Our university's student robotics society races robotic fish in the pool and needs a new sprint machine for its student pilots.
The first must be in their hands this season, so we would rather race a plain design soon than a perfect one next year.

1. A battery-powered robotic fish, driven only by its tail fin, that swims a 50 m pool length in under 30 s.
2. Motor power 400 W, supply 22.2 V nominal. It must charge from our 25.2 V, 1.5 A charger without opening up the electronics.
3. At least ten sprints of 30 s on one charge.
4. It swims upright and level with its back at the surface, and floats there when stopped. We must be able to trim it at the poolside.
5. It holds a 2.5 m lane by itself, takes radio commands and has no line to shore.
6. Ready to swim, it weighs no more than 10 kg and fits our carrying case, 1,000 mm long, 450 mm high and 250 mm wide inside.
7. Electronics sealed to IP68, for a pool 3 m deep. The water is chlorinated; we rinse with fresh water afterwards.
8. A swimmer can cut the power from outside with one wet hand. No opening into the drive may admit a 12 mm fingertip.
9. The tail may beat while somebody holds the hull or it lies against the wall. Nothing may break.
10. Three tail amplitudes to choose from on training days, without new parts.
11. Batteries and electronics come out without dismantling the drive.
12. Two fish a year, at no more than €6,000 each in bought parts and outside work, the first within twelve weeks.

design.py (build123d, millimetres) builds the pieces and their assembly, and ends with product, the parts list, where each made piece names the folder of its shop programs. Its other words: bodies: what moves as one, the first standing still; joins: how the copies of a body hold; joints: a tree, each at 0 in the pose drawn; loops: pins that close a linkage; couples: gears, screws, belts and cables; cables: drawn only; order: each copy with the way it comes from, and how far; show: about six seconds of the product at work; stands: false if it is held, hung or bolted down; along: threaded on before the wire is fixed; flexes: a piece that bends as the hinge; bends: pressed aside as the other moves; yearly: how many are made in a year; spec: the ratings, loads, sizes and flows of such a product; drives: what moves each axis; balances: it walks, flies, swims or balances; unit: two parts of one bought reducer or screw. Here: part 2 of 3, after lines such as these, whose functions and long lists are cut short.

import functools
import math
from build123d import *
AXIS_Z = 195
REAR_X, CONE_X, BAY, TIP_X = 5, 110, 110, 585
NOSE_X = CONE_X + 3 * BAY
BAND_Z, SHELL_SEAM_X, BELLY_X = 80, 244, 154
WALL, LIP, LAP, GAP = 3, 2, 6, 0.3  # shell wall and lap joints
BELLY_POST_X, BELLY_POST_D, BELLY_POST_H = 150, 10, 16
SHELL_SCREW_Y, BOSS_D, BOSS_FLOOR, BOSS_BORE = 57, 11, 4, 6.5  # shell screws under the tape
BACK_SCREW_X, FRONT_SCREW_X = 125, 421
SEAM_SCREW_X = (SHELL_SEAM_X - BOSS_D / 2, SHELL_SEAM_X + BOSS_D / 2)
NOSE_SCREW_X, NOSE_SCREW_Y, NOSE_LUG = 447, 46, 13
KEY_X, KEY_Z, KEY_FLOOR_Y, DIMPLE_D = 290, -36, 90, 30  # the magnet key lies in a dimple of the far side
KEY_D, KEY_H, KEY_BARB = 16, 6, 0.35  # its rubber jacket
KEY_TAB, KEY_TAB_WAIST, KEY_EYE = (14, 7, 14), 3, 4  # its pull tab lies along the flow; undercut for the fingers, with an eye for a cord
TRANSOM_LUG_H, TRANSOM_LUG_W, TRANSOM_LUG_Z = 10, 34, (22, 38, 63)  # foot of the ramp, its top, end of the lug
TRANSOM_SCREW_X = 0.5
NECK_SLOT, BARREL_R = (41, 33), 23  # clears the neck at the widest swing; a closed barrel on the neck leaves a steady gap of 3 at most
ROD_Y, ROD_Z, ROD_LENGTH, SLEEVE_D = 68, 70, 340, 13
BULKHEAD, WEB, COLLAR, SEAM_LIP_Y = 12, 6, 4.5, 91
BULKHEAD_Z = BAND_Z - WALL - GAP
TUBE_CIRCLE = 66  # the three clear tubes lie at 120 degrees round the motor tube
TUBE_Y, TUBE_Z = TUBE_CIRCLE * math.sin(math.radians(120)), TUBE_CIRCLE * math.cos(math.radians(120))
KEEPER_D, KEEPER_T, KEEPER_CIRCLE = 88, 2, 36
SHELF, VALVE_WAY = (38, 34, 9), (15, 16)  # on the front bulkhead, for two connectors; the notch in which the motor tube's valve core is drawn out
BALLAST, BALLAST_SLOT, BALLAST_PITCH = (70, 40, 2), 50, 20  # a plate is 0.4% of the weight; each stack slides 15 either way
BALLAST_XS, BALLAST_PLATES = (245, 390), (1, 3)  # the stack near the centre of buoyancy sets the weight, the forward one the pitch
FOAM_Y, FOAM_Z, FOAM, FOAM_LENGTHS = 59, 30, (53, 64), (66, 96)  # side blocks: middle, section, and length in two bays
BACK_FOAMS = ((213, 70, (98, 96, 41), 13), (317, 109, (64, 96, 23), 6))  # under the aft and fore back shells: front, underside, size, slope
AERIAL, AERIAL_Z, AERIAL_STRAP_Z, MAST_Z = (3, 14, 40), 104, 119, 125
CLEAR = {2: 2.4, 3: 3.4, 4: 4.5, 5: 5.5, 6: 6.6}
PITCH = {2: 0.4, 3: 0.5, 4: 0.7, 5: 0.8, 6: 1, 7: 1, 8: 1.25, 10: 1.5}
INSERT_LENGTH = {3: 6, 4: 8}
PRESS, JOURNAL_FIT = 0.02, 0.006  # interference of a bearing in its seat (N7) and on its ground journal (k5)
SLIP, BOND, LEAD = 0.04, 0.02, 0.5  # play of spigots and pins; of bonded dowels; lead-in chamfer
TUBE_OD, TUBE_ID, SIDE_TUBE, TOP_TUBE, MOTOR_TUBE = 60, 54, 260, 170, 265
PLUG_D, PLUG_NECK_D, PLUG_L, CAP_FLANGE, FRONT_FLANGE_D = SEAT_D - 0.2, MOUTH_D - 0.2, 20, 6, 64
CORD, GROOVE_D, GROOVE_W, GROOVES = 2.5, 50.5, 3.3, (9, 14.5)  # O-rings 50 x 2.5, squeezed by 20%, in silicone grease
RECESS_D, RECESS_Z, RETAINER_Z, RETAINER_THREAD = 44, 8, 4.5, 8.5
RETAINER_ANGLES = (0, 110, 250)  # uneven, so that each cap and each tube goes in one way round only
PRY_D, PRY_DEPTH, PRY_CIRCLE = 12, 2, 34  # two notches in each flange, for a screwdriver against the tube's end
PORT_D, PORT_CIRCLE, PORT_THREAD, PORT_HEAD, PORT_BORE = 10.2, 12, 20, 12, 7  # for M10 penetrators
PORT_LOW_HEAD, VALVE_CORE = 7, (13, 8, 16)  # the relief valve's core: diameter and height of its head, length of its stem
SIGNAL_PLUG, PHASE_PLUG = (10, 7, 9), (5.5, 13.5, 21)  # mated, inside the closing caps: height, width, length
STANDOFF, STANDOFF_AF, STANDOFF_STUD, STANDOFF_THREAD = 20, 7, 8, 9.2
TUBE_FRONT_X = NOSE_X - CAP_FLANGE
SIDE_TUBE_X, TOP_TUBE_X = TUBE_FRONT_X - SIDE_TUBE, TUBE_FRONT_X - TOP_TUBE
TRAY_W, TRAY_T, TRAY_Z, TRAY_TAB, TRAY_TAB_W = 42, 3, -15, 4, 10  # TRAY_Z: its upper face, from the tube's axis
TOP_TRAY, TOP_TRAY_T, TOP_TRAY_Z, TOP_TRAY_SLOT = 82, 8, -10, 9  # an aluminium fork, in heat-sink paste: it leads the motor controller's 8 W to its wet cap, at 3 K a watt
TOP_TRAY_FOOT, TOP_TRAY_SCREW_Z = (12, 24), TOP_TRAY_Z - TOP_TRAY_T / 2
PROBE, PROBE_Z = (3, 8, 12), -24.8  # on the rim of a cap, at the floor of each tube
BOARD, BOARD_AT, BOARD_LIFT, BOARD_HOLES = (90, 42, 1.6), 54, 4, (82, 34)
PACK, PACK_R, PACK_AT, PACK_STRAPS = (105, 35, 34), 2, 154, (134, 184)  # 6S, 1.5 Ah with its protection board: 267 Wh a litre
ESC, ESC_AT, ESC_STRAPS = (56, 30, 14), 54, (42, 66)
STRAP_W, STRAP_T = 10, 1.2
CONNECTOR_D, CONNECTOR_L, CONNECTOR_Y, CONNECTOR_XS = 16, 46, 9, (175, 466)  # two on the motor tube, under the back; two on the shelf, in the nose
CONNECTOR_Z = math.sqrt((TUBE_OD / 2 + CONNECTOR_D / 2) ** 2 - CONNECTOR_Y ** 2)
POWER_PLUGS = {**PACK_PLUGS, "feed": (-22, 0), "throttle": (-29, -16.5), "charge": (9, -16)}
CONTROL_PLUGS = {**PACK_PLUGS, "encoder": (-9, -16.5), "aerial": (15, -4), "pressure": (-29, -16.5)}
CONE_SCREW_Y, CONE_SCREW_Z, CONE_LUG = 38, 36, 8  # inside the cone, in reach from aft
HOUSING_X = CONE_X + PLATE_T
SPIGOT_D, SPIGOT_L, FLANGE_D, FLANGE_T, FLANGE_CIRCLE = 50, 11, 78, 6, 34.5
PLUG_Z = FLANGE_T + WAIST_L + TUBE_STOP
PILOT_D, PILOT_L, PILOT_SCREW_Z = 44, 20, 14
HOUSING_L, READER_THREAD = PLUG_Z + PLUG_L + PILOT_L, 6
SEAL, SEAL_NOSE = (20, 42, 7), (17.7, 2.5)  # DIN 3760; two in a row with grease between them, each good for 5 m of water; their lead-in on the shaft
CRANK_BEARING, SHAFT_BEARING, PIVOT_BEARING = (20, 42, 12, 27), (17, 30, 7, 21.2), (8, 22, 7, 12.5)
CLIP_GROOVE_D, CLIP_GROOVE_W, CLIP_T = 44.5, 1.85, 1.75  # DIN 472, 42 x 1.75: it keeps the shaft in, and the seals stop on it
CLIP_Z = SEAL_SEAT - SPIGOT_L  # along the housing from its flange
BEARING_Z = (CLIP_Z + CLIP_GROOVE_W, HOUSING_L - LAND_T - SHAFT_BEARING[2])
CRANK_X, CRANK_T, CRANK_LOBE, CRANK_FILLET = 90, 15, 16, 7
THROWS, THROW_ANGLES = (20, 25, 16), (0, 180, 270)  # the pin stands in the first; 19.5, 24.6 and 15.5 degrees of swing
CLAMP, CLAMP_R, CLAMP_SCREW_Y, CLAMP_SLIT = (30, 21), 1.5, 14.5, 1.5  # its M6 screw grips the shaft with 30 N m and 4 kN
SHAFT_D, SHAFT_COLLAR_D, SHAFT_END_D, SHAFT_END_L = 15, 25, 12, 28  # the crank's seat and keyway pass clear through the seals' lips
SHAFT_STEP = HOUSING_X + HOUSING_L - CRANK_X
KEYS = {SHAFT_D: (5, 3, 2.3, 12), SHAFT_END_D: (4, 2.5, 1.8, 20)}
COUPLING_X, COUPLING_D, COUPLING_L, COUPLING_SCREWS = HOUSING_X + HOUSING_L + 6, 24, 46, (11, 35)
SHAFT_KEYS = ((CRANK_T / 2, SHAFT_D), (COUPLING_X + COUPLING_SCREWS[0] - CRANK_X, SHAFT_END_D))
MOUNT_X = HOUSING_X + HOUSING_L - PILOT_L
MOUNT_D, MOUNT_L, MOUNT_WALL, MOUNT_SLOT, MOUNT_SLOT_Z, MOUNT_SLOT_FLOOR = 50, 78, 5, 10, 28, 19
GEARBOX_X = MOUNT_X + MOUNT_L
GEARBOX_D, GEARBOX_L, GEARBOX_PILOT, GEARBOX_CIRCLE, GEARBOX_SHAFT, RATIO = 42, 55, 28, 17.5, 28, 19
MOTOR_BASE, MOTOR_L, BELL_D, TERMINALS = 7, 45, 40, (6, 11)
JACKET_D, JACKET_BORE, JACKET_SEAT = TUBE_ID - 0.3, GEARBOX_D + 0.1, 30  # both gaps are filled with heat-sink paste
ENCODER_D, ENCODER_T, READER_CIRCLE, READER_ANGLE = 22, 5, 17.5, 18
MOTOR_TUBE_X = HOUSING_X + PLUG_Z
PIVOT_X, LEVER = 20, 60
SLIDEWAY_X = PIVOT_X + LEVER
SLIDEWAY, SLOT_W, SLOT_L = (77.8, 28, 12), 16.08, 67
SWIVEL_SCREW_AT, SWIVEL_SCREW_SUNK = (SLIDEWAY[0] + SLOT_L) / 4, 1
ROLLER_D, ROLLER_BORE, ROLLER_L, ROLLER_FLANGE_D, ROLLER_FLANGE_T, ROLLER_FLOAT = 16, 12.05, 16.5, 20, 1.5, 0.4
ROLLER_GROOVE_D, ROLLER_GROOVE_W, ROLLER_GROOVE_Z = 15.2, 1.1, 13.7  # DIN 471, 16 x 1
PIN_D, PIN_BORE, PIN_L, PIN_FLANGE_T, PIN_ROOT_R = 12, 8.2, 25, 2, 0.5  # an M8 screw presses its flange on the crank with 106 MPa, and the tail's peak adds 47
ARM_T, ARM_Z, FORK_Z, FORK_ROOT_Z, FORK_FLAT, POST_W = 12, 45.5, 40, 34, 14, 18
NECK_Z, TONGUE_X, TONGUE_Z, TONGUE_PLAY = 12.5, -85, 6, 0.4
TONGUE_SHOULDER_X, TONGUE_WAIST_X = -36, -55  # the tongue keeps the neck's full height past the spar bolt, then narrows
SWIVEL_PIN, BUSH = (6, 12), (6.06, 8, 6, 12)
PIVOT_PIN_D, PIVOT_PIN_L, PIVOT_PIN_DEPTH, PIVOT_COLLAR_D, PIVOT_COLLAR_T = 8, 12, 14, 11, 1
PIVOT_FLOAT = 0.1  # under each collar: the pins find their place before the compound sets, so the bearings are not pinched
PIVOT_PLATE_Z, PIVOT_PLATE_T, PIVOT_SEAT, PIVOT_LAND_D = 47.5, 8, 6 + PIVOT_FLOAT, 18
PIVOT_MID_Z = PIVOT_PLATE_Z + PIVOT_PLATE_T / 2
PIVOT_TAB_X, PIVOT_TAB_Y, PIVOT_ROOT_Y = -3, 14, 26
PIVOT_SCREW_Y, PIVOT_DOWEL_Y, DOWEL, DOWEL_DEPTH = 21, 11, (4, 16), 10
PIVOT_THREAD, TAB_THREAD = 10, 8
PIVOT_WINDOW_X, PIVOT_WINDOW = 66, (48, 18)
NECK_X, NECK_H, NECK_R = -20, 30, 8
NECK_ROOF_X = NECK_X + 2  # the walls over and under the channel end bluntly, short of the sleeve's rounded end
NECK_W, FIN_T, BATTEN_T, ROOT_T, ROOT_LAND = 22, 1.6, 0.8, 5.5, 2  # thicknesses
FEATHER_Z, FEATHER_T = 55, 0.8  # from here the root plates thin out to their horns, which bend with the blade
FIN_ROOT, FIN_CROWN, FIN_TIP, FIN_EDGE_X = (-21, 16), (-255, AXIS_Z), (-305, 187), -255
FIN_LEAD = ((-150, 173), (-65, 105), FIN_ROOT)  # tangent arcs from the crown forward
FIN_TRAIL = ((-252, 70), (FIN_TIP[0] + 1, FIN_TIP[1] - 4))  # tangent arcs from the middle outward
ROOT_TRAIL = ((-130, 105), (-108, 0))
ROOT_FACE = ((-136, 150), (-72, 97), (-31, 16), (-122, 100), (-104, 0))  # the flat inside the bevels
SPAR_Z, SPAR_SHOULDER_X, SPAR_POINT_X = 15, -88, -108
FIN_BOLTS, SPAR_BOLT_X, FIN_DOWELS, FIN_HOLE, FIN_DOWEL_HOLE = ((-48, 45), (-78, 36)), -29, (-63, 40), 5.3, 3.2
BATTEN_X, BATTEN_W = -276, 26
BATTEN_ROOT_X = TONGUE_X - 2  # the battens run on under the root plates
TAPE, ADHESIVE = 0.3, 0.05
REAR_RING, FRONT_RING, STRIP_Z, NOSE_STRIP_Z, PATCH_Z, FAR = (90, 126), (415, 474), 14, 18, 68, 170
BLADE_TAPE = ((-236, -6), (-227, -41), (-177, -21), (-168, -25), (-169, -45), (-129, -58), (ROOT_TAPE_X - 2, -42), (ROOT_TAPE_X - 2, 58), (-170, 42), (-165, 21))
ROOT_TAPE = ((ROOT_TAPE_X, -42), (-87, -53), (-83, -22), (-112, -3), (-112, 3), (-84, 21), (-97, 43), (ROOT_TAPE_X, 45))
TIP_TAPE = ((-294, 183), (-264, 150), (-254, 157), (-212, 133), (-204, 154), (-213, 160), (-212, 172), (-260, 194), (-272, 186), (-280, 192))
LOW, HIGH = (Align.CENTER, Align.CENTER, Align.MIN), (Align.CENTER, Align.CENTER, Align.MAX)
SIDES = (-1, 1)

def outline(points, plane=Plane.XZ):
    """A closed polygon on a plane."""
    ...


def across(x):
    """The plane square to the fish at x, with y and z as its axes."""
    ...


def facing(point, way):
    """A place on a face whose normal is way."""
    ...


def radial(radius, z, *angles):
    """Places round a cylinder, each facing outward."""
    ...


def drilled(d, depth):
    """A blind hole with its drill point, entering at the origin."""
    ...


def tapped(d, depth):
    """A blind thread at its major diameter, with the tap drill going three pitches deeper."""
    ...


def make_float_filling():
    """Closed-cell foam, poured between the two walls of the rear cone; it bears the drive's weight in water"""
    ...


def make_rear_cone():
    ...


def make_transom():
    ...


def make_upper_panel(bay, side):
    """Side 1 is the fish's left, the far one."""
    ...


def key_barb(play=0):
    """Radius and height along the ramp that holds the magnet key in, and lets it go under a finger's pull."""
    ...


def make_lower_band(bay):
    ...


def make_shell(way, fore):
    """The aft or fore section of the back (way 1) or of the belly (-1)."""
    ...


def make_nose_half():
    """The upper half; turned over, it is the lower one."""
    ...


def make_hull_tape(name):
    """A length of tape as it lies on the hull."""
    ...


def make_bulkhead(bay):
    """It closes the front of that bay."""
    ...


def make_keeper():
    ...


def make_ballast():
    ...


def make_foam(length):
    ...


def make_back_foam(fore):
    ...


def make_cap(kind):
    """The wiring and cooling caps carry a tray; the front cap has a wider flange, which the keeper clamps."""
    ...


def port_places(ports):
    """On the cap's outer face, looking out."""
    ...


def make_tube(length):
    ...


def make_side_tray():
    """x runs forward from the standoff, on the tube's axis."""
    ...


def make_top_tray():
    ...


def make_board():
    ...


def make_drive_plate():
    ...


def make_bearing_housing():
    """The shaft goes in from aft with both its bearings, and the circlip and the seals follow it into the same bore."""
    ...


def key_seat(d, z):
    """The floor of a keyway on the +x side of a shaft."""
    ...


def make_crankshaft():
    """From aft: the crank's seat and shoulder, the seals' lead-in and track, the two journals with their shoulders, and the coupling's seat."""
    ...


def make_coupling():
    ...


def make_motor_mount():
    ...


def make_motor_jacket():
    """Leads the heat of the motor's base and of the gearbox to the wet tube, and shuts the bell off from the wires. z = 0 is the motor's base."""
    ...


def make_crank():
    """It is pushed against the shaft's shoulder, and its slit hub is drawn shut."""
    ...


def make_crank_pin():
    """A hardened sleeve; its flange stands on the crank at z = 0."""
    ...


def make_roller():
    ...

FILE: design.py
def make_slideway():
    with BuildPart() as slideway:
        with BuildSketch():
            RectangleRounded(*SLIDEWAY[:2], 1)
            SlotOverall(SLOT_L, SLOT_W, mode=Mode.SUBTRACT)
        extrude(amount=SLIDEWAY[2] / 2, both=True)
        Cylinder(SWIVEL_PIN[0] / 2, SLIDEWAY[0], rotation=(0, 90, 0), mode=Mode.SUBTRACT)
        with Locations(*SWIVEL_SCREWS):
            Hole(3 / 2, SLIDEWAY[1] / 2)
    return slideway.part


def tongue(play=0):
    """Half of the tail arm's tongue, from the neck to its end."""
    return [(NECK_X, NECK_Z + play), (TONGUE_SHOULDER_X, NECK_Z + play), (TONGUE_WAIST_X, TONGUE_Z + play), (TONGUE_X - play, TONGUE_Z + play)]


def both_halves(points):
    return [*points, *[(x, -z) for x, z in reversed(points)]]


def arm_outline(stock=0):
    """stock: what is left for grinding on the outer faces and on the flats of the fork."""
    aft, fore, step, tip = PIVOT_X - POST_W / 2, PIVOT_X + POST_W / 2, SLIDEWAY_X - FORK_FLAT, SLIDEWAY_X + 6.5
    inner, outer = FORK_Z - stock, ARM_Z + stock
    with BuildSketch() as arm:
        Polygon(*both_halves([(fore, FORK_ROOT_Z), (step, FORK_Z - 1), (step, inner), (tip, inner), (tip, outer), (aft, outer), (aft, NECK_Z), *tongue()]), align=None)
        fillet([v for v in arm.vertices() if abs(v.X - fore) < 0.01], 6)
        fillet([v for v in arm.vertices() if abs(v.X - aft) < 0.01 or v.X < SPAR_BOLT_X], 3)
    return arm.sketch


def make_tail_arm():
    """It lies flat: its y is the fish's z."""
    with BuildPart() as arm:
        extrude(arm_outline(), amount=ARM_T / 2, both=True)
        with Locations((SPAR_BOLT_X, 0)):
            Hole(FIN_HOLE / 2)
        with Locations((SLIDEWAY_X, 0)):
            Cylinder(BUSH[1] / 2, 2 * ARM_Z, rotation=(90, 0, 0), mode=Mode.SUBTRACT)
        with Locations(*[facing((PIVOT_X, side * ARM_Z, 0), (0, side, 0)) for side in SIDES]):
            add(drilled(PIVOT_PIN_D, PIVOT_PIN_DEPTH), mode=Mode.SUBTRACT)
    return arm.part


def pivot_pin_profile():
    r, shank, top = (PIVOT_BEARING[0] + JOURNAL_FIT) / 2, (PIVOT_PIN_D - SLIP) / 2, PIVOT_COLLAR_T + PIVOT_BEARING[2]
    return [(shank - 0.4, -PIVOT_PIN_L), (shank, 1 - PIVOT_PIN_L), (shank, 0), (PIVOT_COLLAR_D / 2, 0), (PIVOT_COLLAR_D / 2, PIVOT_COLLAR_T),
            (r, PIVOT_COLLAR_T), (r, top), (r - 0.4, top + 1)]


def make_pivot_pin():
    side = pivot_pin_profile()
    with BuildPart() as pin:
        revolve(outline([(0, side[0][1]), *side, (0, side[-1][1])]), Axis.Z)
    return pin.part


def pivot_plate_outline():
    with BuildSketch() as plate:
        Polygon(*both_halves([(CONE_X, PIVOT_ROOT_Y), (REAR_X + WALL + 1, PIVOT_TAB_Y), (PIVOT_TAB_X, PIVOT_TAB_Y)]), align=None)
        chamfer(plate.vertices().group_by(Axis.X)[0], 0.5)
    return plate.sketch


def make_pivot_plate():
    """The bearing's seat opens to z = 0."""
    mid = PIVOT_PLATE_T / 2
    with BuildPart() as plate:
        extrude(pivot_plate_outline(), amount=PIVOT_PLATE_T)
        with BuildSketch():
            with Locations((PIVOT_WINDOW_X, 0)):
                SlotOverall(*PIVOT_WINDOW)
        extrude(amount=PIVOT_PLATE_T, mode=Mode.SUBTRACT)
        with Locations(facing((PIVOT_X, 0, 0), (0, 0, -1))):
            CounterBoreHole(PIVOT_LAND_D / 2, (PIVOT_BEARING[1] - PRESS) / 2, PIVOT_SEAT)
            CounterSinkHole(PIVOT_LAND_D / 2, PIVOT_BEARING[1] / 2 + LEAD, PIVOT_SEAT, 90)
        for side in SIDES:
            with Locations(facing((CONE_X, side * PIVOT_SCREW_Y, mid), (1, 0, 0))):
                add(tapped(4, PIVOT_THREAD), mode=Mode.SUBTRACT)
            with Locations(facing((CONE_X, side * PIVOT_DOWEL_Y, mid), (1, 0, 0))):
                add(drilled(DOWEL[0] + BOND, DOWEL_DEPTH), mode=Mode.SUBTRACT)
            with Locations(facing((TRANSOM_SCREW_X, side * PIVOT_TAB_Y, mid), (0, side, 0))):
                add(tapped(3, TAB_THREAD), mode=Mode.SUBTRACT)
    return plate.part


# ---------------------------------------------------------------- neck and fin; flat pieces lie in XY, with y as the fish's z

def make_neck_sleeve():
    front = PIVOT_X - POST_W / 2
    with BuildPart() as sleeve:
        with BuildSketch() as side:
            Polygon(*both_halves([(front, NECK_H / 2), (NECK_X, NECK_H / 2)]), align=None)
            chamfer(side.vertices().group_by(Axis.X)[0], 2.5)
            fillet([v for v in side.vertices().group_by(Axis.X)[1]], NECK_R)
        extrude(amount=NECK_W / 2, both=True)
        with BuildSketch(Plane.XZ):  # the half barrel round the pivot
            with Locations((PIVOT_X, 0)):
                Circle(BARREL_R)
                Rectangle(BARREL_R, 2 * BARREL_R, align=(Align.MAX, Align.CENTER), mode=Mode.INTERSECT)
        extrude(amount=NECK_H / 2, both=True)
        z = NECK_Z + TONGUE_PLAY
        with BuildSketch():  # the channel, whose mouth seats on the arm's fillets
            Polygon(*both_halves([(PIVOT_X, z), (NECK_ROOF_X, z), (NECK_ROOF_X, NECK_H), (NECK_X, NECK_H)]), align=None)
            add(arm_outline())
        extrude(amount=ARM_T / 2 + GAP, both=True, mode=Mode.SUBTRACT)
    return sleeve.part


def arcs(start, way, points):
    """Arcs through the points, each tangent to the one before."""
    found = []
    for point in points:
        found.append(Edge.make_tangent_arc(start, way, point))
        start, way = found[-1] @ 1, found[-1] % 1
    return found


def leading_edge():
    return arcs(FIN_CROWN, (1, 0), FIN_LEAD)


def make_fin():
    with BuildPart() as fin:
        with BuildSketch() as blade:
            with BuildLine():
                add(leading_edge() + arcs(FIN_CROWN, (-1, 0), [FIN_TIP]) + arcs((FIN_EDGE_X, 0), (0.15, 1), FIN_TRAIL))
                Line(FIN_TIP, FIN_TRAIL[-1])
                Line(FIN_ROOT, (FIN_ROOT[0], 0))
                mirror(about=Plane.XZ)
            make_face()
            add(outline(both_halves(tongue(TONGUE_PLAY)), Plane.XY), mode=Mode.SUBTRACT)
            fillet([v for v in blade.vertices() if abs(v.X - TONGUE_X + TONGUE_PLAY) < 0.01], 2)
            with Locations(*FIN_BOLT_PLACES):
                Circle(FIN_HOLE / 2, mode=Mode.SUBTRACT)
            with Locations(*both_halves([FIN_DOWELS])):
                Circle(FIN_DOWEL_HOLE / 2, mode=Mode.SUBTRACT)
        extrude(amount=FIN_T)
    return fin.part


def crescent(lead, trail, z):
    """A root plate's outline at height z, from its leading edge and two points of its trailing edge."""
    tip, root = lead[0] @ 0, lead[-1] @ 1
    half = [*lead, Edge.make_three_point_arc(tip, *trail)]
    whole = [*half, *[edge.mirror(Plane.XZ) for edge in half], Edge.make_line(root, (root.X, -root.Y))]
    return Pos(0, 0, z) * Face(Wire(whole))


def make_root_plate():
    """Its face on the fin is z = 0."""
    tip, shoulder, root, *trail = ROOT_FACE
    edge = leading_edge()[1:]
    with BuildPart() as plate:
        extrude(crescent(edge, ROOT_TRAIL, 0), amount=ROOT_LAND, dir=(0, 0, 1))
        loft([crescent(edge, ROOT_TRAIL, ROOT_LAND), crescent(arcs(tip, (5, -3), [shoulder, root]), trail, ROOT_T)], ruled=True)
        horn = FIN_LEAD[0][1]
        for side in SIDES:
            wedge = [(FEATHER_Z, ROOT_T), (horn, FEATHER_T), (AXIS_Z, FEATHER_T), (AXIS_Z, ROOT_T + 1), (FEATHER_Z, ROOT_T + 1)]
            extrude(outline([(side * y, z) for y, z in wedge], Plane.YZ), amount=FAR, both=True, mode=Mode.SUBTRACT)
        spar = both_halves([(FIN_ROOT[0], SPAR_Z), (SPAR_SHOULDER_X, SPAR_Z), (SPAR_POINT_X, 2)])
        extrude(outline(spar, Plane.XY), amount=(NECK_W - FIN_T) / 2, dir=(0, 0, 1))
        chamfer(plate.faces().sort_by(Axis.Z)[-1].edges(), 1.5)
        extrude(outline(both_halves(tongue(TONGUE_PLAY)), Plane.XY), amount=(ARM_T - FIN_T) / 2, dir=(0, 0, 1), mode=Mode.SUBTRACT)
        extrude(batten_outline(GAP), amount=BATTEN_T, mode=Mode.SUBTRACT)
        with Locations((SPAR_BOLT_X, 0), *FIN_BOLT_PLACES):
            Hole(FIN_HOLE / 2)
        with Locations(*both_halves([FIN_DOWELS])):
            Hole(FIN_DOWEL_HOLE / 2)
    return plate.part


def batten_outline(more=0):
    with BuildSketch() as batten:
        with Locations(((BATTEN_X + BATTEN_ROOT_X) / 2, 0)):
            Rectangle(BATTEN_ROOT_X - BATTEN_X + 2 * more, BATTEN_W + 2 * more)
        fillet(batten.vertices().group_by(Axis.X)[0], 10 + more)
        fillet(batten.vertices().group_by(Axis.X)[-1], 3 + more)
    return batten.sketch


def make_batten():
    with BuildPart() as batten:
        extrude(batten_outline(), amount=BATTEN_T)
    return batten.part


def make_blade_tape():
    """It lies on the fin and over the batten."""
    with BuildPart() as tape:
        extrude(outline(BLADE_TAPE, Plane.XY), amount=BATTEN_T + TAPE, dir=(0, 0, 1))
        with BuildSketch(Plane.XY.offset(TAPE)):
            Rectangle(4 * FAR, 4 * FAR)
            add(batten_outline(TAPE), mode=Mode.SUBTRACT)
        extrude(amount=BATTEN_T, mode=Mode.SUBTRACT)
        extrude(batten_outline(), amount=BATTEN_T, mode=Mode.SUBTRACT)
    return tape.part


def make_flat_tape(points):
    with BuildPart() as tape:
        extrude(outline(points, Plane.XY), amount=TAPE, dir=(0, 0, 1))
    return tape.part


# ---------------------------------------------------------------- bought parts

def make_screw(kind, d, length):
    wide, high, key = {"cap": {2: (3.8, 2, 1.5), 3: (5.5, 3, 2.5), 4: (7, 4, 3), 6: (10, 6, 5), 8: (13, 8, 6)}, "button": {3: (5.7, 1.65, 2), 5: (9.5, 2.75, 3)},
                       "countersunk": {3: (6.72, 0, 2)}, "set": {3: (3, 0, 1.5), 4: (4, 0, 2)}, "tapping": {2.9: (5.5, 2.4, 2)}}[kind][d]
    r, w = d / 2, wide / 2
    head = {"cap": [(r, 0), (w, 0), (w, 0.9 * high), (0.9 * w, high)], "countersunk": [(r, r - w), (w, 0)], "set": [(r, 0)]}.get(
        kind, [(r, 0), (w, 0), (w, 0.15 * high), (0.8 * w, 0.65 * high), (0.45 * w, high)])
    with BuildPart() as screw:
        revolve(outline([(0, -length), (0.78 * r, -length), (r, 0.24 * r - length), *head, (0, high)]), Axis.Z)
        with BuildSketch(Plane.XY.offset(high)):
            RegularPolygon(key / 2, 6, major_radius=False)
        extrude(amount=-0.55 * key, mode=Mode.SUBTRACT)
    return screw.part


def make_ring(bore, outside, height, z=0):
    """Washers, inserts, bearing rings and round nuts."""
    with BuildPart() as ring:
        revolve(outline([(bore / 2, z), (outside / 2, z), (outside / 2, z + height), (bore / 2, z + height)]), Axis.Z)
    return ring.part


def make_pin(d, length, z=0):
    """Dowels and threaded rods."""
    with BuildPart() as pin:
        with Locations((0, 0, z)):
            Cylinder(d / 2, length, align=LOW)
        chamfer(pin.edges().filter_by(GeomType.CIRCLE), d / 10)
    return pin.part


def make_lock_nut():
    with BuildPart() as nut:
        with BuildSketch():
            RegularPolygon(4, 6, major_radius=False)
        extrude(amount=4.7)
        Cylinder(3.75, 6.2, align=LOW)
        Hole(5 / 2)
    return nut.part


def make_o_ring(bore, cord):
    with BuildPart() as ring:
        Torus((bore + cord) / 2, cord / 2)
    return ring.part


def make_circlip(groove, thick, wide, lug, inside):
    way = -1 if inside else 1
    with BuildPart() as clip:
        with BuildSketch():
            Circle(groove / 2 + wide * (not inside))
            with Locations(*[(side * 4.2, -groove / 2 - way * (lug - 2)) for side in SIDES]):
                with Locations((0, 1.1)):
                    Circle(2.1)
                    Circle(0.85, mode=Mode.SUBTRACT)
            if inside:
                with BuildSketch(mode=Mode.SUBTRACT):
                    Circle(groove / 2 - wide)
                    with Locations((0, -groove / 2)):
                        Rectangle(13, 2 * lug, mode=Mode.SUBTRACT)
            else:
                Circle(groove / 2, mode=Mode.SUBTRACT)
            Rectangle(4, groove, align=(Align.CENTER, Align.MAX), mode=Mode.SUBTRACT)
        extrude(amount=thick)
    return clip.part


def make_shaft_seal():
    r, h, w = SEAL[0] / 2, (SEAL[1] - SEAL[0]) / 2, SEAL[2]
    ring = [(0.93, 0), (1, 0.1), (1, 0.9), (0.93, 1), (0.76, 1), (0.72, 0.95), (0.72, 0.28)]
    lip = [(0.3, 0.28), (0.25, 0.42), (0.3, 0.56), (0.4, 0.66), (0.36, 0.88), (0.3, 0.95), (0.23, 0.95), (0, 0.72), (0.205, 0.28), (0.22, 0)]
    with BuildPart() as seal:
        revolve(outline([*[(r + a * h, b * w) for a, b in ring], *[(r + a * w, b * w) for a, b in lip]]), Axis.Z)
    return seal.part


def make_key(shaft):
    with BuildPart() as key:
        with BuildSketch():
            SlotOverall(KEYS[shaft][3], KEYS[shaft][0])
        extrude(amount=KEYS[shaft][0])
    return key.part


def make_bush():
    bore, outside, length, flange = (v / 2 for v in BUSH)
    with BuildPart() as bush:
        revolve(outline([(bore, 1), (flange, 1), (flange, 0), (outside, 0), (outside, 1.5 - 2 * length), (outside - 0.3, 1 - 2 * length), (bore, 1 - 2 * length)]), Axis.Z)
    return bush.part


def make_gearbox_case():
    """Its mounting face is z = 0, and the motor lies toward +z."""
    r, bore = GEARBOX_D / 2, SHAFT_END_D / 2 + 0.05
    with BuildPart() as case:
        revolve(outline([(bore, -2), (GEARBOX_PILOT / 2, -2), (GEARBOX_PILOT / 2, 0), (r, 0), (r, GEARBOX_L), (2.6, GEARBOX_L), (2.6, GEARBOX_L - 6),
                         (17, GEARBOX_L - 6), (17, 14), (bore, 14)]), Axis.Z)
        with PolarLocations(GEARBOX_CIRCLE, 4, 45):
            Cylinder(4 / 2, 9, align=LOW, mode=Mode.SUBTRACT)
    return case.part


def make_gearbox_output():
    """The keyed shaft with the planet carriers."""
    r = SHAFT_END_D / 2
    with BuildPart() as output:
        revolve(outline([(0, -GEARBOX_SHAFT), (r - 0.5, -GEARBOX_SHAFT), (r, 0.5 - GEARBOX_SHAFT), (r, 14.1), (16.5, 14.1), (16.5, GEARBOX_L - 6.1),
                         (3, GEARBOX_L - 6.1), (3, GEARBOX_L - 15), (0, GEARBOX_L - 15)]), Axis.Z)
        add(key_seat(SHAFT_END_D, COUPLING_X + COUPLING_SCREWS[1] - GEARBOX_X) * make_key(SHAFT_END_D), mode=Mode.SUBTRACT)
    return output.part


def make_motor_stator():
    r = GEARBOX_D / 2
    with BuildPart() as stator:
        revolve(outline([(2.55, 0), (r, 0), (r, MOTOR_BASE), (7, MOTOR_BASE), (7, MOTOR_BASE + 3), (17.5, MOTOR_BASE + 3), (17.5, MOTOR_L - 6),
                         (7, MOTOR_L - 6), (7, MOTOR_L - 3.1), (2.55, MOTOR_L - 3.1)]), Axis.Z)
        with BuildSketch(Plane.XY.offset(MOTOR_BASE + 3)):  # between the twelve wound teeth
            with PolarLocations(14, 12):
                Rectangle(8, 1.5)
        extrude(amount=MOTOR_L, mode=Mode.SUBTRACT)
        with Locations((-r - 1.5, 0, 0)):  # the terminals of its three phases
            Box(*TERMINALS, MOTOR_BASE, align=LOW)
    return stator.part


def make_motor_rotor():
    """The bell with its magnets, shaft and sun pinion."""
    r = BELL_D / 2
    with BuildPart() as rotor:
        revolve(outline([(0, -14), (2.5, -14), (2.5, MOTOR_L - 3), (18, MOTOR_L - 3), (18, MOTOR_BASE + 1), (r, MOTOR_BASE + 1), (r, MOTOR_L - 2),
                         (r - 2, MOTOR_L), (0, MOTOR_L)]), Axis.Z)
        with Locations((0, 0, MOTOR_L)):
            with PolarLocations(12, 6):
                Hole(3.5, 3)
    return rotor.part


def make_encoder_reader():
    with BuildPart() as reader:
        with BuildSketch():
            Circle(PILOT_D / 2 - 1)
            Circle(ENCODER_D / 2 + 0.5, mode=Mode.SUBTRACT)
            Rectangle(PILOT_D, 17, align=(Align.MIN, Align.CENTER), mode=Mode.INTERSECT)
            with Locations(*READER_SCREWS):
                Circle(CLEAR[2] / 2, mode=Mode.SUBTRACT)
        extrude(amount=ENCODER_T)
    return reader.part


def make_port_fitting(kind):
    """An M10 body with an O-ring under its head: a penetrator, a relief valve, a pressure sensor, or a socket under its screw cap."""
    with BuildPart() as body:
        revolve(outline([(0, -PORT_THREAD), (4.2, -PORT_THREAD), (5, 0.8 - PORT_THREAD), (5, 1.15), (7.25, 1.15), (7.25, 0), (8.25, 0), (8.25, 3), (0, 3)]), Axis.Z)
        with BuildSketch(Plane.XY.offset(3)):
            RegularPolygon(6.5, 6, major_radius=False)
        extrude(amount=(PORT_HEAD if kind == "penetrator" else PORT_LOW_HEAD) - 3)
        if kind in ("penetrator", "valve"):
            Hole(PORT_BORE / 2)
        with Locations((0, 0, PORT_LOW_HEAD)):
            if kind == "socket":
                Cylinder(6.5, 10, align=LOW)
            elif kind == "sensor":
                Hole(1.5, 2)
    return body.part


def make_valve_core():
    """It holds the sprung poppet, and unscrews from the valve's body for the vacuum test while the body and its nut stay in the cap."""
    d, high, stem = VALVE_CORE
    with BuildPart() as core:
        Cylinder(d / 2, high, align=LOW)
        chamfer(core.edges().group_by(Axis.Z)[-1], 1)
        Cylinder(PORT_BORE / 2, stem, align=HIGH)
        with Locations(*radial(d / 2, high / 2, 0, 90, 180, 270)):  # its outlets
            Hole(1.25, 2)
    return core.part


def make_potting():
    """Cast round the wires in a penetrator's head or a connector's tail."""
    with BuildPart() as potting:
        Cylinder(PORT_BORE / 2, PORT_HEAD, align=LOW)
    return potting.part


def make_block(size):
    """A leak probe, or a mated plug and socket."""
    with BuildPart() as body:
        Box(*size, align=LOW)
        fillet(body.edges().filter_by(Axis.Z), 0.5)
    return body.part


def make_standoff():
    undercut = 1.5 * PITCH[4]
    with BuildPart() as standoff:
        Cylinder(0.59 * STANDOFF_AF, STANDOFF, align=LOW)
        chamfer(standoff.edges().filter_by(GeomType.CIRCLE), 0.08 * STANDOFF_AF)
        with BuildSketch():
            RegularPolygon(STANDOFF_AF / 2, 6, major_radius=False, rotation=30)
        extrude(amount=STANDOFF, mode=Mode.INTERSECT)
        with Locations((0, 0, STANDOFF)):
            Cylinder(4 / 2, STANDOFF_STUD, align=HIGH, mode=Mode.SUBTRACT)
        Cylinder(4 / 2 - 0.65 * PITCH[4], undercut, align=HIGH)
        with Locations((0, 0, -undercut)):
            Cylinder(4 / 2, STANDOFF_STUD - undercut, align=HIGH)
        chamfer(standoff.edges().group_by(Axis.Z)[0], 0.6 * PITCH[4])
    return standoff.part


def make_pack():
    with BuildPart() as pack:
        Box(*PACK, align=LOW)
        fillet(pack.edges().filter_by(Axis.X), PACK_R)
    return pack.part


def make_speed_controller():
    """Its flat aluminium base is z = 0."""
    with BuildPart() as esc:
        Box(*ESC, align=LOW)
        fillet(esc.edges().filter_by(Axis.X).group_by(Axis.Z)[-1], PACK_R)
    return esc.part


def make_strap(wide, high, under, corner=0):
    """Round a tray, shelf or mast and what lies on it, whose upper corners may be round."""
    with BuildPart() as strap:
        with BuildSketch(across(0)) as section:
            with Locations((0, (high - under) / 2)):
                Rectangle(wide, high + under)
            if corner:
                fillet(section.vertices().group_by(Axis.Y)[-1], corner)
            load = section.face()
            offset(amount=STRAP_T)
            add(load, mode=Mode.SUBTRACT)
        extrude(amount=STRAP_W / 2, both=True)
    return strap.part


def make_tube_strap():
    """Round the motor tube and the two connectors on it."""
    lean = math.atan2(CONNECTOR_Y, CONNECTOR_Z) + math.acos((TUBE_OD - CONNECTOR_D) / (TUBE_OD + CONNECTOR_D))
    way, centre = Vector(math.sin(lean), math.cos(lean)), Vector(CONNECTOR_Y, CONNECTOR_Z)
    with BuildPart() as strap:
        with BuildSketch(across(0)):
            with BuildLine():
                flank = Line(way * TUBE_OD / 2, centre + way * CONNECTOR_D / 2)
                top = TangentArc(flank @ 1, centre + Vector(0, CONNECTOR_D / 2), tangent=flank % 1)
                Line(top @ 1, (0, (top @ 1).Y))
                TangentArc(flank @ 0, (0, -TUBE_OD / 2), tangent=-(flank % 0))
                mirror(about=Plane.YZ)
            loop = make_face()
            offset(amount=STRAP_T)
            add(loop, mode=Mode.SUBTRACT)
        extrude(amount=STRAP_W / 2, both=True)
    return strap.part


def make_connector():
    """Plug and socket, mated, about their middle; each tail is a cup in which the wires are potted."""
    r, end, cup = CONNECTOR_D / 2, CONNECTOR_L / 2, PORT_BORE / 2
    half = [(r - 0.5, 0.2), (r, 0.2), (r, end - 9), (r - 2.5, end), (cup, end), (cup, end - PORT_HEAD), (0, end - PORT_HEAD)]
    with BuildPart() as connector:
        revolve(outline([*half, *[(x, -z) for x, z in reversed(half)]]), Axis.Z)
    return connector.part


def make_aerial():
    with BuildPart() as aerial:
        Box(*AERIAL, align=(Align.MAX, Align.CENTER, Align.MIN))
        fillet(aerial.edges().filter_by(Axis.X), 2)
    return aerial.part


def make_magnet_key():
    with BuildPart() as key:
        revolve(outline([(0, 0), (KEY_D / 2 - 0.2, 0), (KEY_D / 2 + KEY_BARB, 1.2), *key_barb(), (KEY_D / 2, KEY_H), (0, KEY_H)]), Axis.Z)
        length, bead, high = KEY_TAB
        half = [(KEY_TAB_WAIST / 2, KEY_H), (KEY_TAB_WAIST / 2, KEY_H + high - 5), (bead / 2, KEY_H + high - 3), (bead / 2, KEY_H + high)]
        extrude(outline([*half, *[(-y, z) for y, z in reversed(half)]], Plane.YZ), amount=length / 2, both=True)
        with Locations((0, 0, KEY_H + high / 2 - 1)):
            Cylinder(KEY_EYE / 2, bead, rotation=(90, 0, 0), mode=Mode.SUBTRACT)
    return key.part


# ---------------------------------------------------------------- patterns

RODS = [(a * ROD_Y, b * ROD_Z) for a in SIDES for b in SIDES]
TUBES = [(-TUBE_Y, TUBE_Z), (TUBE_Y, TUBE_Z), (0, TUBE_CIRCLE)]  # right, left, top
CONE_SCREWS = [(a * CONE_SCREW_Y, b * CONE_SCREW_Z) for a in SIDES for b in SIDES]
PIVOT_SCREWS = [(a * PIVOT_SCREW_Y, b * PIVOT_MID_Z) for a in SIDES for b in SIDES]
PIVOT_DOWELS = [(a * PIVOT_DOWEL_Y, b * PIVOT_MID_Z) for a in SIDES for b in SIDES]
FLANGE_SCREWS = [(a * FLANGE_CIRCLE / math.sqrt(2), b * FLANGE_CIRCLE / math.sqrt(2)) for a in SIDES for b in SIDES]
READER_SCREWS = [(READER_CIRCLE * math.cos(math.radians(READER_ANGLE)), side * READER_CIRCLE * math.sin(math.radians(READER_ANGLE))) for side in SIDES]
HOUSING_SCREWS = radial(PLUG_NECK_D / 2, PLUG_Z + RETAINER_Z, *RETAINER_ANGLES)
PILOT_SCREWS = radial(PILOT_D / 2, HOUSING_L - PILOT_SCREW_Z, *range(45, 360, 90))
JACKET_SCREW, = radial(JACKET_D / 2, -JACKET_SEAT / 2, 90)
PRY_NOTCHES = [(0, side * PRY_CIRCLE) for side in SIDES]
TOP_TRAY_SCREW = facing((TOP_TRAY_FOOT[0], 0, TOP_TRAY_SCREW_Z), (1, 0, 0))
SWIVEL_SCREWS = [facing((side * SWIVEL_SCREW_AT, SLIDEWAY[1] / 2, 0), (0, 1, 0)) for side in SIDES]

MOUNT_SCREWS = radial(MOUNT_D / 2, PILOT_L - PILOT_SCREW_Z, *range(45, 360, 90))
THROW_HOLES = [(throw * math.cos(math.radians(angle)), throw * math.sin(math.radians(angle))) for throw, angle in zip(THROWS, THROW_ANGLES)]
CLAMP_SCREW = facing((CLAMP[0] / 2, CLAMP_SCREW_Y, CRANK_T / 2), (1, 0, 0))
TRANSOM_SCREWS = [facing((TRANSOM_SCREW_X, a * TRANSOM_LUG_W / 2, b * PIVOT_MID_Z), (0, a, 0)) for a in SIDES for b in SIDES]
BACK_SCREWS = [(x, side * SHELL_SCREW_Y) for x in (BACK_SCREW_X, *SEAM_SCREW_X, FRONT_SCREW_X) for side in SIDES]
BELLY_SCREWS = [*BACK_SCREWS[2:], (BELLY_POST_X, 0)]
BALLAST_BOLTS = [(x + side * BALLAST_PITCH / 2, 0) for x in BALLAST_XS for side in SIDES]
FIN_BOLT_PLACES = both_halves(FIN_BOLTS)


# ---------------------------------------------------------------- places

UP = Pos(0, 0, AXIS_Z)
OVER = Rot(180, 0, 0)
FORE, AFT, LEFT, RIGHT, ABOVE, BELOW = (1, 0, 0), (-1, 0, 0), (0, 1, 0), (0, -1, 0), (0, 0, 1), (0, 0, -1)


def on(point, way):
    return UP * facing(point, way)


def along(x, y=0, z=0, way=FORE, turn=0):
    """For round pieces that lie along the fish: their z points that way, their x upward before the turn."""
    return UP * Plane((x, y, z), x_dir=ABOVE, z_dir=way).location * Rot(0, 0, turn)


def in_pod(x, way=FORE):
    return along(x, way=way, turn=180)


def flank(y, over=False):
    """For flat pieces on the fin: y out from its middle plane, on the near side or turned over on the far one."""
    return UP * (OVER if over else Location()) * Plane.XZ.offset(y).location


def port(cap, k, strand=(0, 0)):
    """y and z of a strand in a penetrator."""
    _, y, z = PORTS[cap][k].position
    return y + strand[0], z - AXIS_Z + strand[1]


TUBE_STARTS = (SIDE_TUBE_X, SIDE_TUBE_X, TOP_TUBE_X)
POD_CAP_X, MAST_X = MOTOR_TUBE_X + MOTOR_TUBE, CONE_X + 2 * BAY - WEB
AFT_CAPS = [along(x, y, z) for x, (y, z) in zip(TUBE_STARTS, TUBES)] + [in_pod(POD_CAP_X, AFT)]
FRONT_CAPS = [along(TUBE_FRONT_X, y, z, AFT) for y, z in TUBES]
PLUGS = [AFT_CAPS[0], FRONT_CAPS[0], AFT_CAPS[1], FRONT_CAPS[1], AFT_CAPS[2], FRONT_CAPS[2], AFT_CAPS[3], in_pod(MOTOR_TUBE_X)]
FITTINGS = [  # port by port in the aft and front caps of the right, left and top tubes, then in the motor tube's cap
    ("Penetrator", "Pressure sensor", "Penetrator"), ("Relief valve", "Penetrator"), ("Penetrator",) * 3, ("Relief valve", "Charging socket"),
    ("Penetrator",) * 2, ("Relief valve", "Penetrator"), ("Penetrator", "Penetrator", "Relief valve")]
CAP_PLUGS = {"Signal plug": ((1, 1), (3, 1), (6, 0)), "Phase plug": ((5, 1), (6, 1))}  # the cap and port behind which each sits
PORTS = [[cap * port for port in port_places(len(kinds))] for cap, kinds in zip(PLUGS, FITTINGS)]
ALL_PORTS = [(kind, port) for kinds, ports in zip(FITTINGS, PORTS) for kind, port in zip(kinds, ports)]
KINDS = [kind for kind, _ in ALL_PORTS]
TRAY_XS = [SIDE_TUBE_X + RECESS_Z + STANDOFF] * 2 + [TOP_TUBE_X + RECESS_Z]
TRAYS = [UP * Pos(x, y, z) for x, (y, z) in zip(TRAY_XS, TUBES)]
BOARD_PLACES = [tray * Pos(BOARD_AT, 0, TRAY_Z + BOARD_LIFT) for tray in TRAYS[:2]]
CONNECTORS = [(x, side * CONNECTOR_Y, z) for x, z in zip(CONNECTOR_XS, (CONNECTOR_Z, 0)) for side in SIDES]  # right to left, left to top, encoder, phases
CONNECTOR_CUPS = [along(*point, way) * Pos(0, 0, CONNECTOR_L / 2 - PORT_HEAD) for point in CONNECTORS for way in (AFT, FORE)]
PLUG_PLACES = {name: [along((PORTS[cap][k] * Pos(0, 0, -PORT_THREAD)).position.X, *port(cap, k), AFT) for cap, k in ports] for name, ports in CAP_PLUGS.items()}
PROBES = [*[along(x + PLUG_L, y, z + PROBE_Z) for x, (y, z) in zip(TUBE_STARTS, TUBES)], along(POD_CAP_X - PLUG_L, 0, PROBE_Z, AFT)]
MOTOR = in_pod(GEARBOX_X + GEARBOX_L)
CRANK_KEY = in_pod(CRANK_X) * key_seat(SHAFT_D, SHAFT_KEYS[0][0])
CRANK_PIN = along(CRANK_X, 0, THROWS[0], AFT)
ROLLER = CRANK_PIN * Pos(0, 0, PIN_FLANGE_T + ROLLER_FLOAT)
COUPLING_KEYS = [in_pod(COUPLING_X) * key_seat(SHAFT_END_D, z) for z in COUPLING_SCREWS]
SET_SCREWS = [key * Pos(0, 0, KEYS[SHAFT_END_D][0] + 5) for key in COUPLING_KEYS]
SET_SCREWS.append(MOTOR * JACKET_SCREW * Pos(0, 0, (GEARBOX_D - JACKET_D) / 2 + 5))
PIVOT_ENDS = [UP * turn * Pos(PIVOT_X, 0, ARM_Z + PIVOT_FLOAT) for turn in (Location(), OVER)]
SWIVEL_ENDS = [UP * turn * Pos(SLIDEWAY_X, 0, 0) for turn in (Location(), OVER)]
SHAFT_BEARINGS = [in_pod(HOUSING_X + z) for z in BEARING_Z]
NOSE_SCREWS = [((NOSE_SCREW_X, side * NOSE_SCREW_Y, way * BULKHEAD_Z), (0, 0, way)) for way in (1, -1) for side in SIDES]
SHELL_INSERTS = ([on((x, y, BAND_Z), ABOVE) for x, y in BACK_SCREWS] + [on((x, y, -BAND_Z), BELOW) for x, y in BELLY_SCREWS[:-1]]
                 + [on(*screw) for screw in NOSE_SCREWS])
BELLY_POST = on((BELLY_POST_X, 0, -BAND_Z), BELOW)
KEEPER_SCREWS = [along(NOSE_X, turn=180 + 120 * k) * Pos(KEEPER_CIRCLE, 0, 0) for k in range(3)]
FIN_FACE = FIN_T / 2 + ROOT_T
FIN_SCREWS = [*[(x, FIN_FACE, z) for x, z in FIN_BOLT_PLACES], (SPAR_BOLT_X, NECK_W / 2, 0)]
BACK_FOAM_PLACES = [UP * Pos(x, 0, z) for x, z, *_ in BACK_FOAMS]
BALLAST_PLACES = [UP * Pos(x, 0, -BAND_Z - (k + 1) * BALLAST[2]) for x, count in zip(BALLAST_XS, BALLAST_PLATES) for k in range(count)]
BALLAST_HEADS = [on((x, y, -BAND_Z - BALLAST_PLATES[k // 2] * BALLAST[2]), BELOW) for k, (x, y) in enumerate(BALLAST_BOLTS)]
CLAMPED = [on((NOSE_X, y, z), FORE) for y, z in RODS] + [on(point, LEFT) for point in FIN_SCREWS]  # where a washer and a lock nut sit

if __name__ == "__main__":
    nose, side_strip, pivot_plate, root_plate, batten = make_nose_half(), make_hull_tape("side strip"), make_pivot_plate(), make_root_plate(), make_batten()
    side_tube, aft_cap, front_cap, board, pack = make_tube(SIDE_TUBE), make_cap("wiring"), make_cap("front"), make_board(), make_pack()
    side_tray, pack_strap, esc_strap = make_side_tray(), make_strap(*PACK[1:], TRAY_T, PACK_R), make_strap(*ESC[1:], TOP_TRAY_T, PACK_R)
    blade_tape, root_tape, tip_tape = make_blade_tape(), make_flat_tape(ROOT_TAPE), make_flat_tape(TIP_TAPE)
    short_foam, long_foam, ballast, potting = make_foam(FOAM_LENGTHS[0]), make_foam(FOAM_LENGTHS[1]), make_ballast(), make_potting()
    penetrator, valve, pivot_pin, bush, key, standoff = make_port_fitting("penetrator"), make_port_fitting("valve"), make_pivot_pin(), make_bush(), make_key(SHAFT_END_D), make_standoff()
    cap_ring, port_ring, port_nut, washer, nut = make_o_ring(GROOVE_D, CORD), make_o_ring(11, 1.5), make_ring(10, 15, 5), make_ring(5.3, 10, 1), make_lock_nut()
    crank_inner, shaft_inner, pivot_inner = (make_ring(bore, ring, wide) for bore, _, wide, ring in (CRANK_BEARING, SHAFT_BEARING, PIVOT_BEARING))
    crank_outer, shaft_outer, pivot_outer = (make_ring(ring + 0.2, outside, wide) for _, outside, wide, ring in (CRANK_BEARING, SHAFT_BEARING, PIVOT_BEARING))
    m3_insert, m4_insert = (make_ring(d, d + 1, INSERT_LENGTH[d], -INSERT_LENGTH[d]) for d in (3, 4))
    rod, dowel, swivel_pin, fin_dowel = make_pin(5, ROD_LENGTH, -ROD_LENGTH), make_pin(*DOWEL), make_pin(*SWIVEL_PIN), make_pin(3, 12)
    m2x10, m3x10, m4x10, m4x12, m4x16 = (make_screw("cap", d, length) for d, length in ((2, 10), (3, 10), (4, 10), (4, 12), (4, 16)))
    button_m3x8, retainer, fin_bolt = (make_screw("button", d, length) for d, length in ((3, 8), (3, 10), (5, 22)))
    set_screw, swivel_screw, lug_screw = make_screw("set", 4, 5), make_screw("set", 3, 10), make_screw("countersunk", 3, 8)
    board_screw, connector, seal, valve_core = make_screw("tapping", 2.9, 9.5), make_connector(), make_shaft_seal(), make_valve_core()
    probe, signal_plug, phase_plug = make_block(PROBE), make_block(SIGNAL_PLUG), make_block(PHASE_PLUG)
    assembly = Compound(children=[
        UP * make_rear_cone(),  # Rear cone-1
        UP * make_float_filling(),  # Float filling-1
        UP * make_transom(),  # Transom-1
        UP * make_upper_panel(0, 1),  # Aft left panel-1
        UP * make_upper_panel(0, -1),  # Aft right panel-1
        UP * make_upper_panel(1, 1),  # Middle left panel-1
        UP * make_upper_panel(1, -1),  # Middle right panel-1
        UP * make_upper_panel(2, 1),  # Fore left panel-1
        UP * make_upper_panel(2, -1),  # Fore right panel-1
        UP * make_lower_band(0),  # Aft lower band-1
        UP * make_lower_band(1),  # Middle lower band-1
        UP * make_lower_band(2),  # Fore lower band-1
        UP * make_shell(1, False),  # Aft back shell-1
        UP * make_shell(1, True),  # Fore back shell-1
        UP * make_shell(-1, False),  # Aft belly shell-1
        UP * make_shell(-1, True),  # Fore belly shell-1
        *[UP * turn * nose for turn in (Location(), OVER)],  # Nose half
        UP * make_bulkhead(0),  # Aft bulkhead-1
        UP * make_bulkhead(1),  # Middle bulkhead-1
        UP * make_bulkhead(2),  # Front bulkhead-1
        *[on((CONE_X + 0.5 + ROD_LENGTH, y, z), FORE) * rod for y, z in RODS],  # Tie rod
        along(NOSE_X) * make_keeper(),  # Keeper ring-1
        *[place * ballast for place in BALLAST_PLACES],  # Ballast plate
        *[UP * Pos(CONE_X + BAY - WEB, side * FOAM_Y, FOAM_Z) * short_foam for side in SIDES],  # Aft buoyancy block
        *[UP * Pos(CONE_X + 2 * BAY - WEB, side * FOAM_Y, FOAM_Z) * long_foam for side in SIDES],  # Middle buoyancy block
        BACK_FOAM_PLACES[0] * make_back_foam(False),  # Back buoyancy block-1
        BACK_FOAM_PLACES[1] * make_back_foam(True),  # Crown buoyancy block-1
        UP * Pos(MAST_X, 0, AERIAL_Z) * make_aerial(),  # Aerial-1
        along(MAST_X, 0, AERIAL_STRAP_Z, AFT) * make_strap(AERIAL[1], AERIAL[0], WEB),  # Aerial strap-1
        UP * Plane((KEY_X, KEY_FLOOR_Y, KEY_Z), x_dir=FORE, z_dir=LEFT).location * make_magnet_key(),  # Magnet key-1
        UP * across(CONE_X).location * make_drive_plate(),  # Drive plate-1
        *[UP * turn * Pos(0, 0, PIVOT_PLATE_Z) * pivot_plate for turn in (Location(), OVER)],  # Pivot plate
        in_pod(HOUSING_X) * make_bearing_housing(),  # Bearing housing-1
        in_pod(MOUNT_X) * make_motor_mount(),  # Motor mount-1
        in_pod(MOTOR_TUBE_X) * make_tube(MOTOR_TUBE),  # Motor tube-1
        *[in_pod(HOUSING_X + CLIP_Z - k * SEAL[2], AFT) * seal for k in range(2)],  # Shaft seal
        SHAFT_BEARINGS[0] * crank_inner,  # Crank bearing inner ring-1
        SHAFT_BEARINGS[0] * crank_outer,  # Crank bearing outer ring-1
        SHAFT_BEARINGS[1] * shaft_inner,  # Shaft bearing inner ring-1
        SHAFT_BEARINGS[1] * shaft_outer,  # Shaft bearing outer ring-1
        in_pod(HOUSING_X + CLIP_Z) * make_circlip(CLIP_GROOVE_D, CLIP_T, 4.1, 5.9, True),  # Bearing circlip-1
        in_pod(CRANK_X) * make_crankshaft(),  # Crankshaft-1
        in_pod(CRANK_X + SHAFT_STEP) * make_ring(SHAFT_END_D + SLIP, ENCODER_D, ENCODER_T),  # Encoder ring-1
        in_pod(HOUSING_X + HOUSING_L) * make_encoder_reader(),  # Encoder reader-1
        in_pod(COUPLING_X) * make_coupling(),  # Coupling-1
        CRANK_KEY * make_key(SHAFT_D),  # Crank key-1
        *[place * key for place in COUPLING_KEYS],  # Coupling key
        *[place * set_screw for place in SET_SCREWS],  # Set screw
        in_pod(GEARBOX_X) * make_gearbox_case(),  # Gearbox case-1
        in_pod(GEARBOX_X) * make_gearbox_output(),  # Gearbox output-1
        MOTOR * make_motor_stator(),  # Motor stator-1
        MOTOR * make_motor_rotor(),  # Motor rotor-1
        MOTOR * make_motor_jacket(),  # Motor jacket-1
        along(CRANK_X) * make_crank(),  # Crank-1
        along(CRANK_X) * CLAMP_SCREW * make_screw("cap", 6, 25),  # Clamp screw-1
        CRANK_PIN * make_crank_pin(),  # Crank pin-1
        CRANK_PIN * Pos(0, 0, PIN_L) * make_screw("cap", 8, 40),  # Crank pin screw-1
        ROLLER * make_roller(),  # Roller-1
        ROLLER * Pos(0, 0, ROLLER_GROOVE_Z) * make_circlip(ROLLER_GROOVE_D, 1, 2, 3.7, False),  # Roller circlip-1
        along(SLIDEWAY_X) * make_slideway(),  # Slideway-1
        *[end * Pos(0, 0, ARM_Z - SWIVEL_PIN[1]) * swivel_pin for end in SWIVEL_ENDS],  # Swivel pin
        *[along(SLIDEWAY_X) * place * Pos(0, 0, -SWIVEL_SCREW_SUNK) * swivel_screw for place in SWIVEL_SCREWS],  # Swivel screw
        *[end * Pos(0, 0, FORK_Z) * OVER * bush for end in SWIVEL_ENDS],  # Swivel bush
        flank(0) * make_tail_arm(),  # Tail arm-1
        *[end * pivot_pin for end in PIVOT_ENDS],  # Pivot pin
        *[end * Pos(0, 0, PIVOT_COLLAR_T) * pivot_inner for end in PIVOT_ENDS],  # Pivot bearing inner ring
        *[end * Pos(0, 0, PIVOT_COLLAR_T) * pivot_outer for end in PIVOT_ENDS],  # Pivot bearing outer ring
        *[on((CONE_X - DOWEL[1] / 2, y, z), FORE) * dowel for y, z in PIVOT_DOWELS],  # Dowel
        flank(0) * make_neck_sleeve(),  # Neck sleeve-1
        flank(-FIN_T / 2) * make_fin(),  # Fin-1
        *[flank(FIN_T / 2, over) * root_plate for over in (False, True)],  # Root plate
        *[flank(FIN_T / 2, over) * batten for over in (False, True)],  # Batten
        *[on((x, -6, z), LEFT) * fin_dowel for x, z in both_halves([FIN_DOWELS])],  # Fin dowel
        *[on((x, -y, z), RIGHT) * fin_bolt for x, y, z in FIN_SCREWS[:4]],  # Fin bolt
        on((SPAR_BOLT_X, -NECK_W / 2, 0), RIGHT) * make_screw("button", 5, 30),  # Spar bolt-1
        *[cap * side_tube for cap in AFT_CAPS[:2]],  # Side tube
        AFT_CAPS[2] * make_tube(TOP_TUBE),  # Top tube-1
        *[AFT_CAPS[k] * aft_cap for k in (0, 1, 3)],  # Wiring cap
        AFT_CAPS[2] * make_cap("cooling"),  # Cooling cap-1
        *[cap * front_cap for cap in FRONT_CAPS],  # Front cap
        *[plug * Pos(0, 0, g + GROOVE_W / 2) * cap_ring for plug in PLUGS for g in GROOVES],  # Cap O-ring
        *[plug * place * retainer for plug in PLUGS for place in radial(TUBE_OD / 2, RETAINER_Z, *RETAINER_ANGLES)],  # Retaining screw
        *[port * penetrator for kind, port in ALL_PORTS if kind == "Penetrator"],  # Penetrator
        *[place * potting for place in [port for kind, port in ALL_PORTS if kind == "Penetrator"] + CONNECTOR_CUPS],  # Potting
        *[port * valve for kind, port in ALL_PORTS if kind == "Relief valve"],  # Relief valve
        *[port * Pos(0, 0, PORT_LOW_HEAD) * valve_core for kind, port in ALL_PORTS if kind == "Relief valve"],  # Relief valve core
        *[place * signal_plug for place in PLUG_PLACES["Signal plug"]],  # Signal plug
        *[place * phase_plug for place in PLUG_PLACES["Phase plug"]],  # Phase plug
        PORTS[0][1] * make_port_fitting("sensor"),  # Pressure sensor-1
        PORTS[3][1] * make_port_fitting("socket"),  # Charging socket-1
        *[port * Pos(0, 0, 0.575) * port_ring for _, port in ALL_PORTS],  # Port O-ring
        *[port * Pos(0, 0, -CAP_FLANGE - RECESS_Z) * OVER * port_nut for _, port in ALL_PORTS],  # Port nut
        *[cap * Pos(0, 0, RECESS_Z) * standoff for cap in AFT_CAPS[:2]],  # Standoff
        *[tray * side_tray for tray in TRAYS[:2]],  # Side tray
        TRAYS[2] * make_top_tray(),  # Top tray-1
        BOARD_PLACES[0] * board,  # Control board-1
        BOARD_PLACES[1] * board,  # Power board-1
        *[place * Pos(0, 0, BOARD[2]) * hole * board_screw for place in BOARD_PLACES for hole in GridLocations(*BOARD_HOLES, 2, 2)],  # Board screw
        *[tray * Pos(PACK_AT, 0, TRAY_Z) * pack for tray in TRAYS[:2]],  # Battery pack
        *[tray * Pos(x, 0, TRAY_Z) * pack_strap for tray in TRAYS[:2] for x in PACK_STRAPS],  # Pack strap
        TRAYS[2] * Pos(ESC_AT, 0, TOP_TRAY_Z) * make_speed_controller(),  # Motor controller-1
        *[TRAYS[2] * Pos(x, 0, TOP_TRAY_Z) * esc_strap for x in ESC_STRAPS],  # Controller strap
        *[place * probe for place in PROBES],  # Leak probe
        along(*CONNECTORS[0]) * connector,  # Bus connector-1
        along(*CONNECTORS[1]) * connector,  # Feed connector-1
        along(*CONNECTORS[2]) * connector,  # Encoder connector-1
        along(*CONNECTORS[3]) * connector,  # Phase connector-1
        UP * Pos(CONNECTOR_XS[0] + STRAP_W / 2 + 1, 0, 0) * make_tube_strap(),  # Tube strap-1
        UP * Pos(CONNECTOR_XS[1] + STRAP_W / 2 + 1, 0, -CONNECTOR_D / 2) * make_strap(SHELF[1], CONNECTOR_D, SHELF[2]),  # Shelf strap-1
        *[tray * facing((TRAY_TAB, 0, 0), FORE) * m4x10 for tray in TRAYS[:2]],  # Tray screw
        TRAYS[2] * TOP_TRAY_SCREW * make_screw("cap", 4, 20),  # Top tray screw-1
        *[on((HOUSING_X + FLANGE_T, y, z), FORE) * m4x12 for y, z in FLANGE_SCREWS],  # Flange screw
        *[in_pod(GEARBOX_X - MOUNT_WALL, AFT) * place * m4x12 for place in PolarLocations(GEARBOX_CIRCLE, 4, 45)],  # Gearbox screw
        *[in_pod(MOUNT_X) * place * button_m3x8 for place in MOUNT_SCREWS],  # Mount screw
        *[in_pod(HOUSING_X + HOUSING_L) * Pos(x, y, ENCODER_T) * m2x10 for x, y in READER_SCREWS],  # Reader screw
        *[on((HOUSING_X, y, z), FORE) * m4x16 for y, z in PIVOT_SCREWS],  # Pivot plate screw
        *[on((CONE_X - CONE_LUG, y, z), AFT) * m4x16 for y, z in CONE_SCREWS],  # Cone screw
        *[UP * place * lug_screw for place in TRANSOM_SCREWS],  # Transom screw
        *[place * m3_insert for place in (*SHELL_INSERTS, *KEEPER_SCREWS, BELLY_POST)],  # Insert
        *[place * Pos(0, 0, BOSS_FLOOR) * m3x10 for place in SHELL_INSERTS],  # Shell screw
        BELLY_POST * Pos(0, 0, BELLY_POST_H) * make_screw("button", 3, 20),  # Belly tip screw-1
        *[place * Pos(0, 0, KEEPER_T) * button_m3x8 for place in KEEPER_SCREWS],  # Keeper screw
        *[on((x, y, -BAND_Z), BELOW) * m4_insert for x, y in BALLAST_BOLTS],  # Ballast insert
        *[place * m4x16 for place in BALLAST_HEADS],  # Ballast screw
        *[place * washer for place in CLAMPED],  # Washer
        *[place * Pos(0, 0, 1) * nut for place in CLAMPED],  # Lock nut
        UP * make_hull_tape("front ring"),  # Front ring tape-1
        UP * make_hull_tape("rear ring"),  # Rear ring tape-1
        UP * make_hull_tape("nose strip"),  # Nose tape-1
        *[UP * turn * side_strip for turn in (Location(), OVER)],  # Side tape
        UP * make_hull_tape("back patch"),  # Back tape-1
        UP * make_hull_tape("cone patch"),  # Cone tape-1
        UP * make_hull_tape("back strap"),  # Back strap tape-1
        UP * make_hull_tape("aft belly strap"),  # Aft belly tape-1
        UP * make_hull_tape("fore belly strap"),  # Fore belly tape-1
        *[flank(FIN_FACE, over) * root_tape for over in (False, True)],  # Root tape
        *[flank(FIN_T / 2, over) * blade_tape for over in (False, True)],  # Blade tape
        *[flank(y, over) * tip_tape for over in (False, True) for y in (FIN_T / 2, -FIN_T / 2 - TAPE)],  # Tip tape
    ])


# ---------------------------------------------------------------- wiring

def wire(d, colour, *corners):
    """A wire on the hull through these corners, each bent at a little over three diameters."""
    corners = [Vector(c) + Vector(0, 0, AXIS_Z) for c in corners]
    ways = [(b - a).normalized() for a, b in zip(corners, corners[1:])]
    points = [(corners[0], ways[0])]
    for corner, before, after in zip(corners[1:], ways, ways[1:]):
        reach = 3.15 * d * math.tan(math.radians(before.get_angle(after)) / 2)
        points += [(corner - before * reach, before), (corner + after * reach, after)]
    points.append((corners[-1], ways[-1]))
    return {"d": d, "finish": colour + " rubber", "through": [["hull", list(p), list(w)] for p, w in points]}


def socket(tube, plug, high, pin=0):
    """Corners from a socket on a side tube's board, up to a height."""
    (y, z), (u, v) = TUBES[tube], (CONTROL_PLUGS, POWER_PLUGS)[tube][plug]
    return [(TRAY_XS[tube] + BOARD_AT + u, y + v + pin, z + level) for level in (BOARD_TOP, high)]
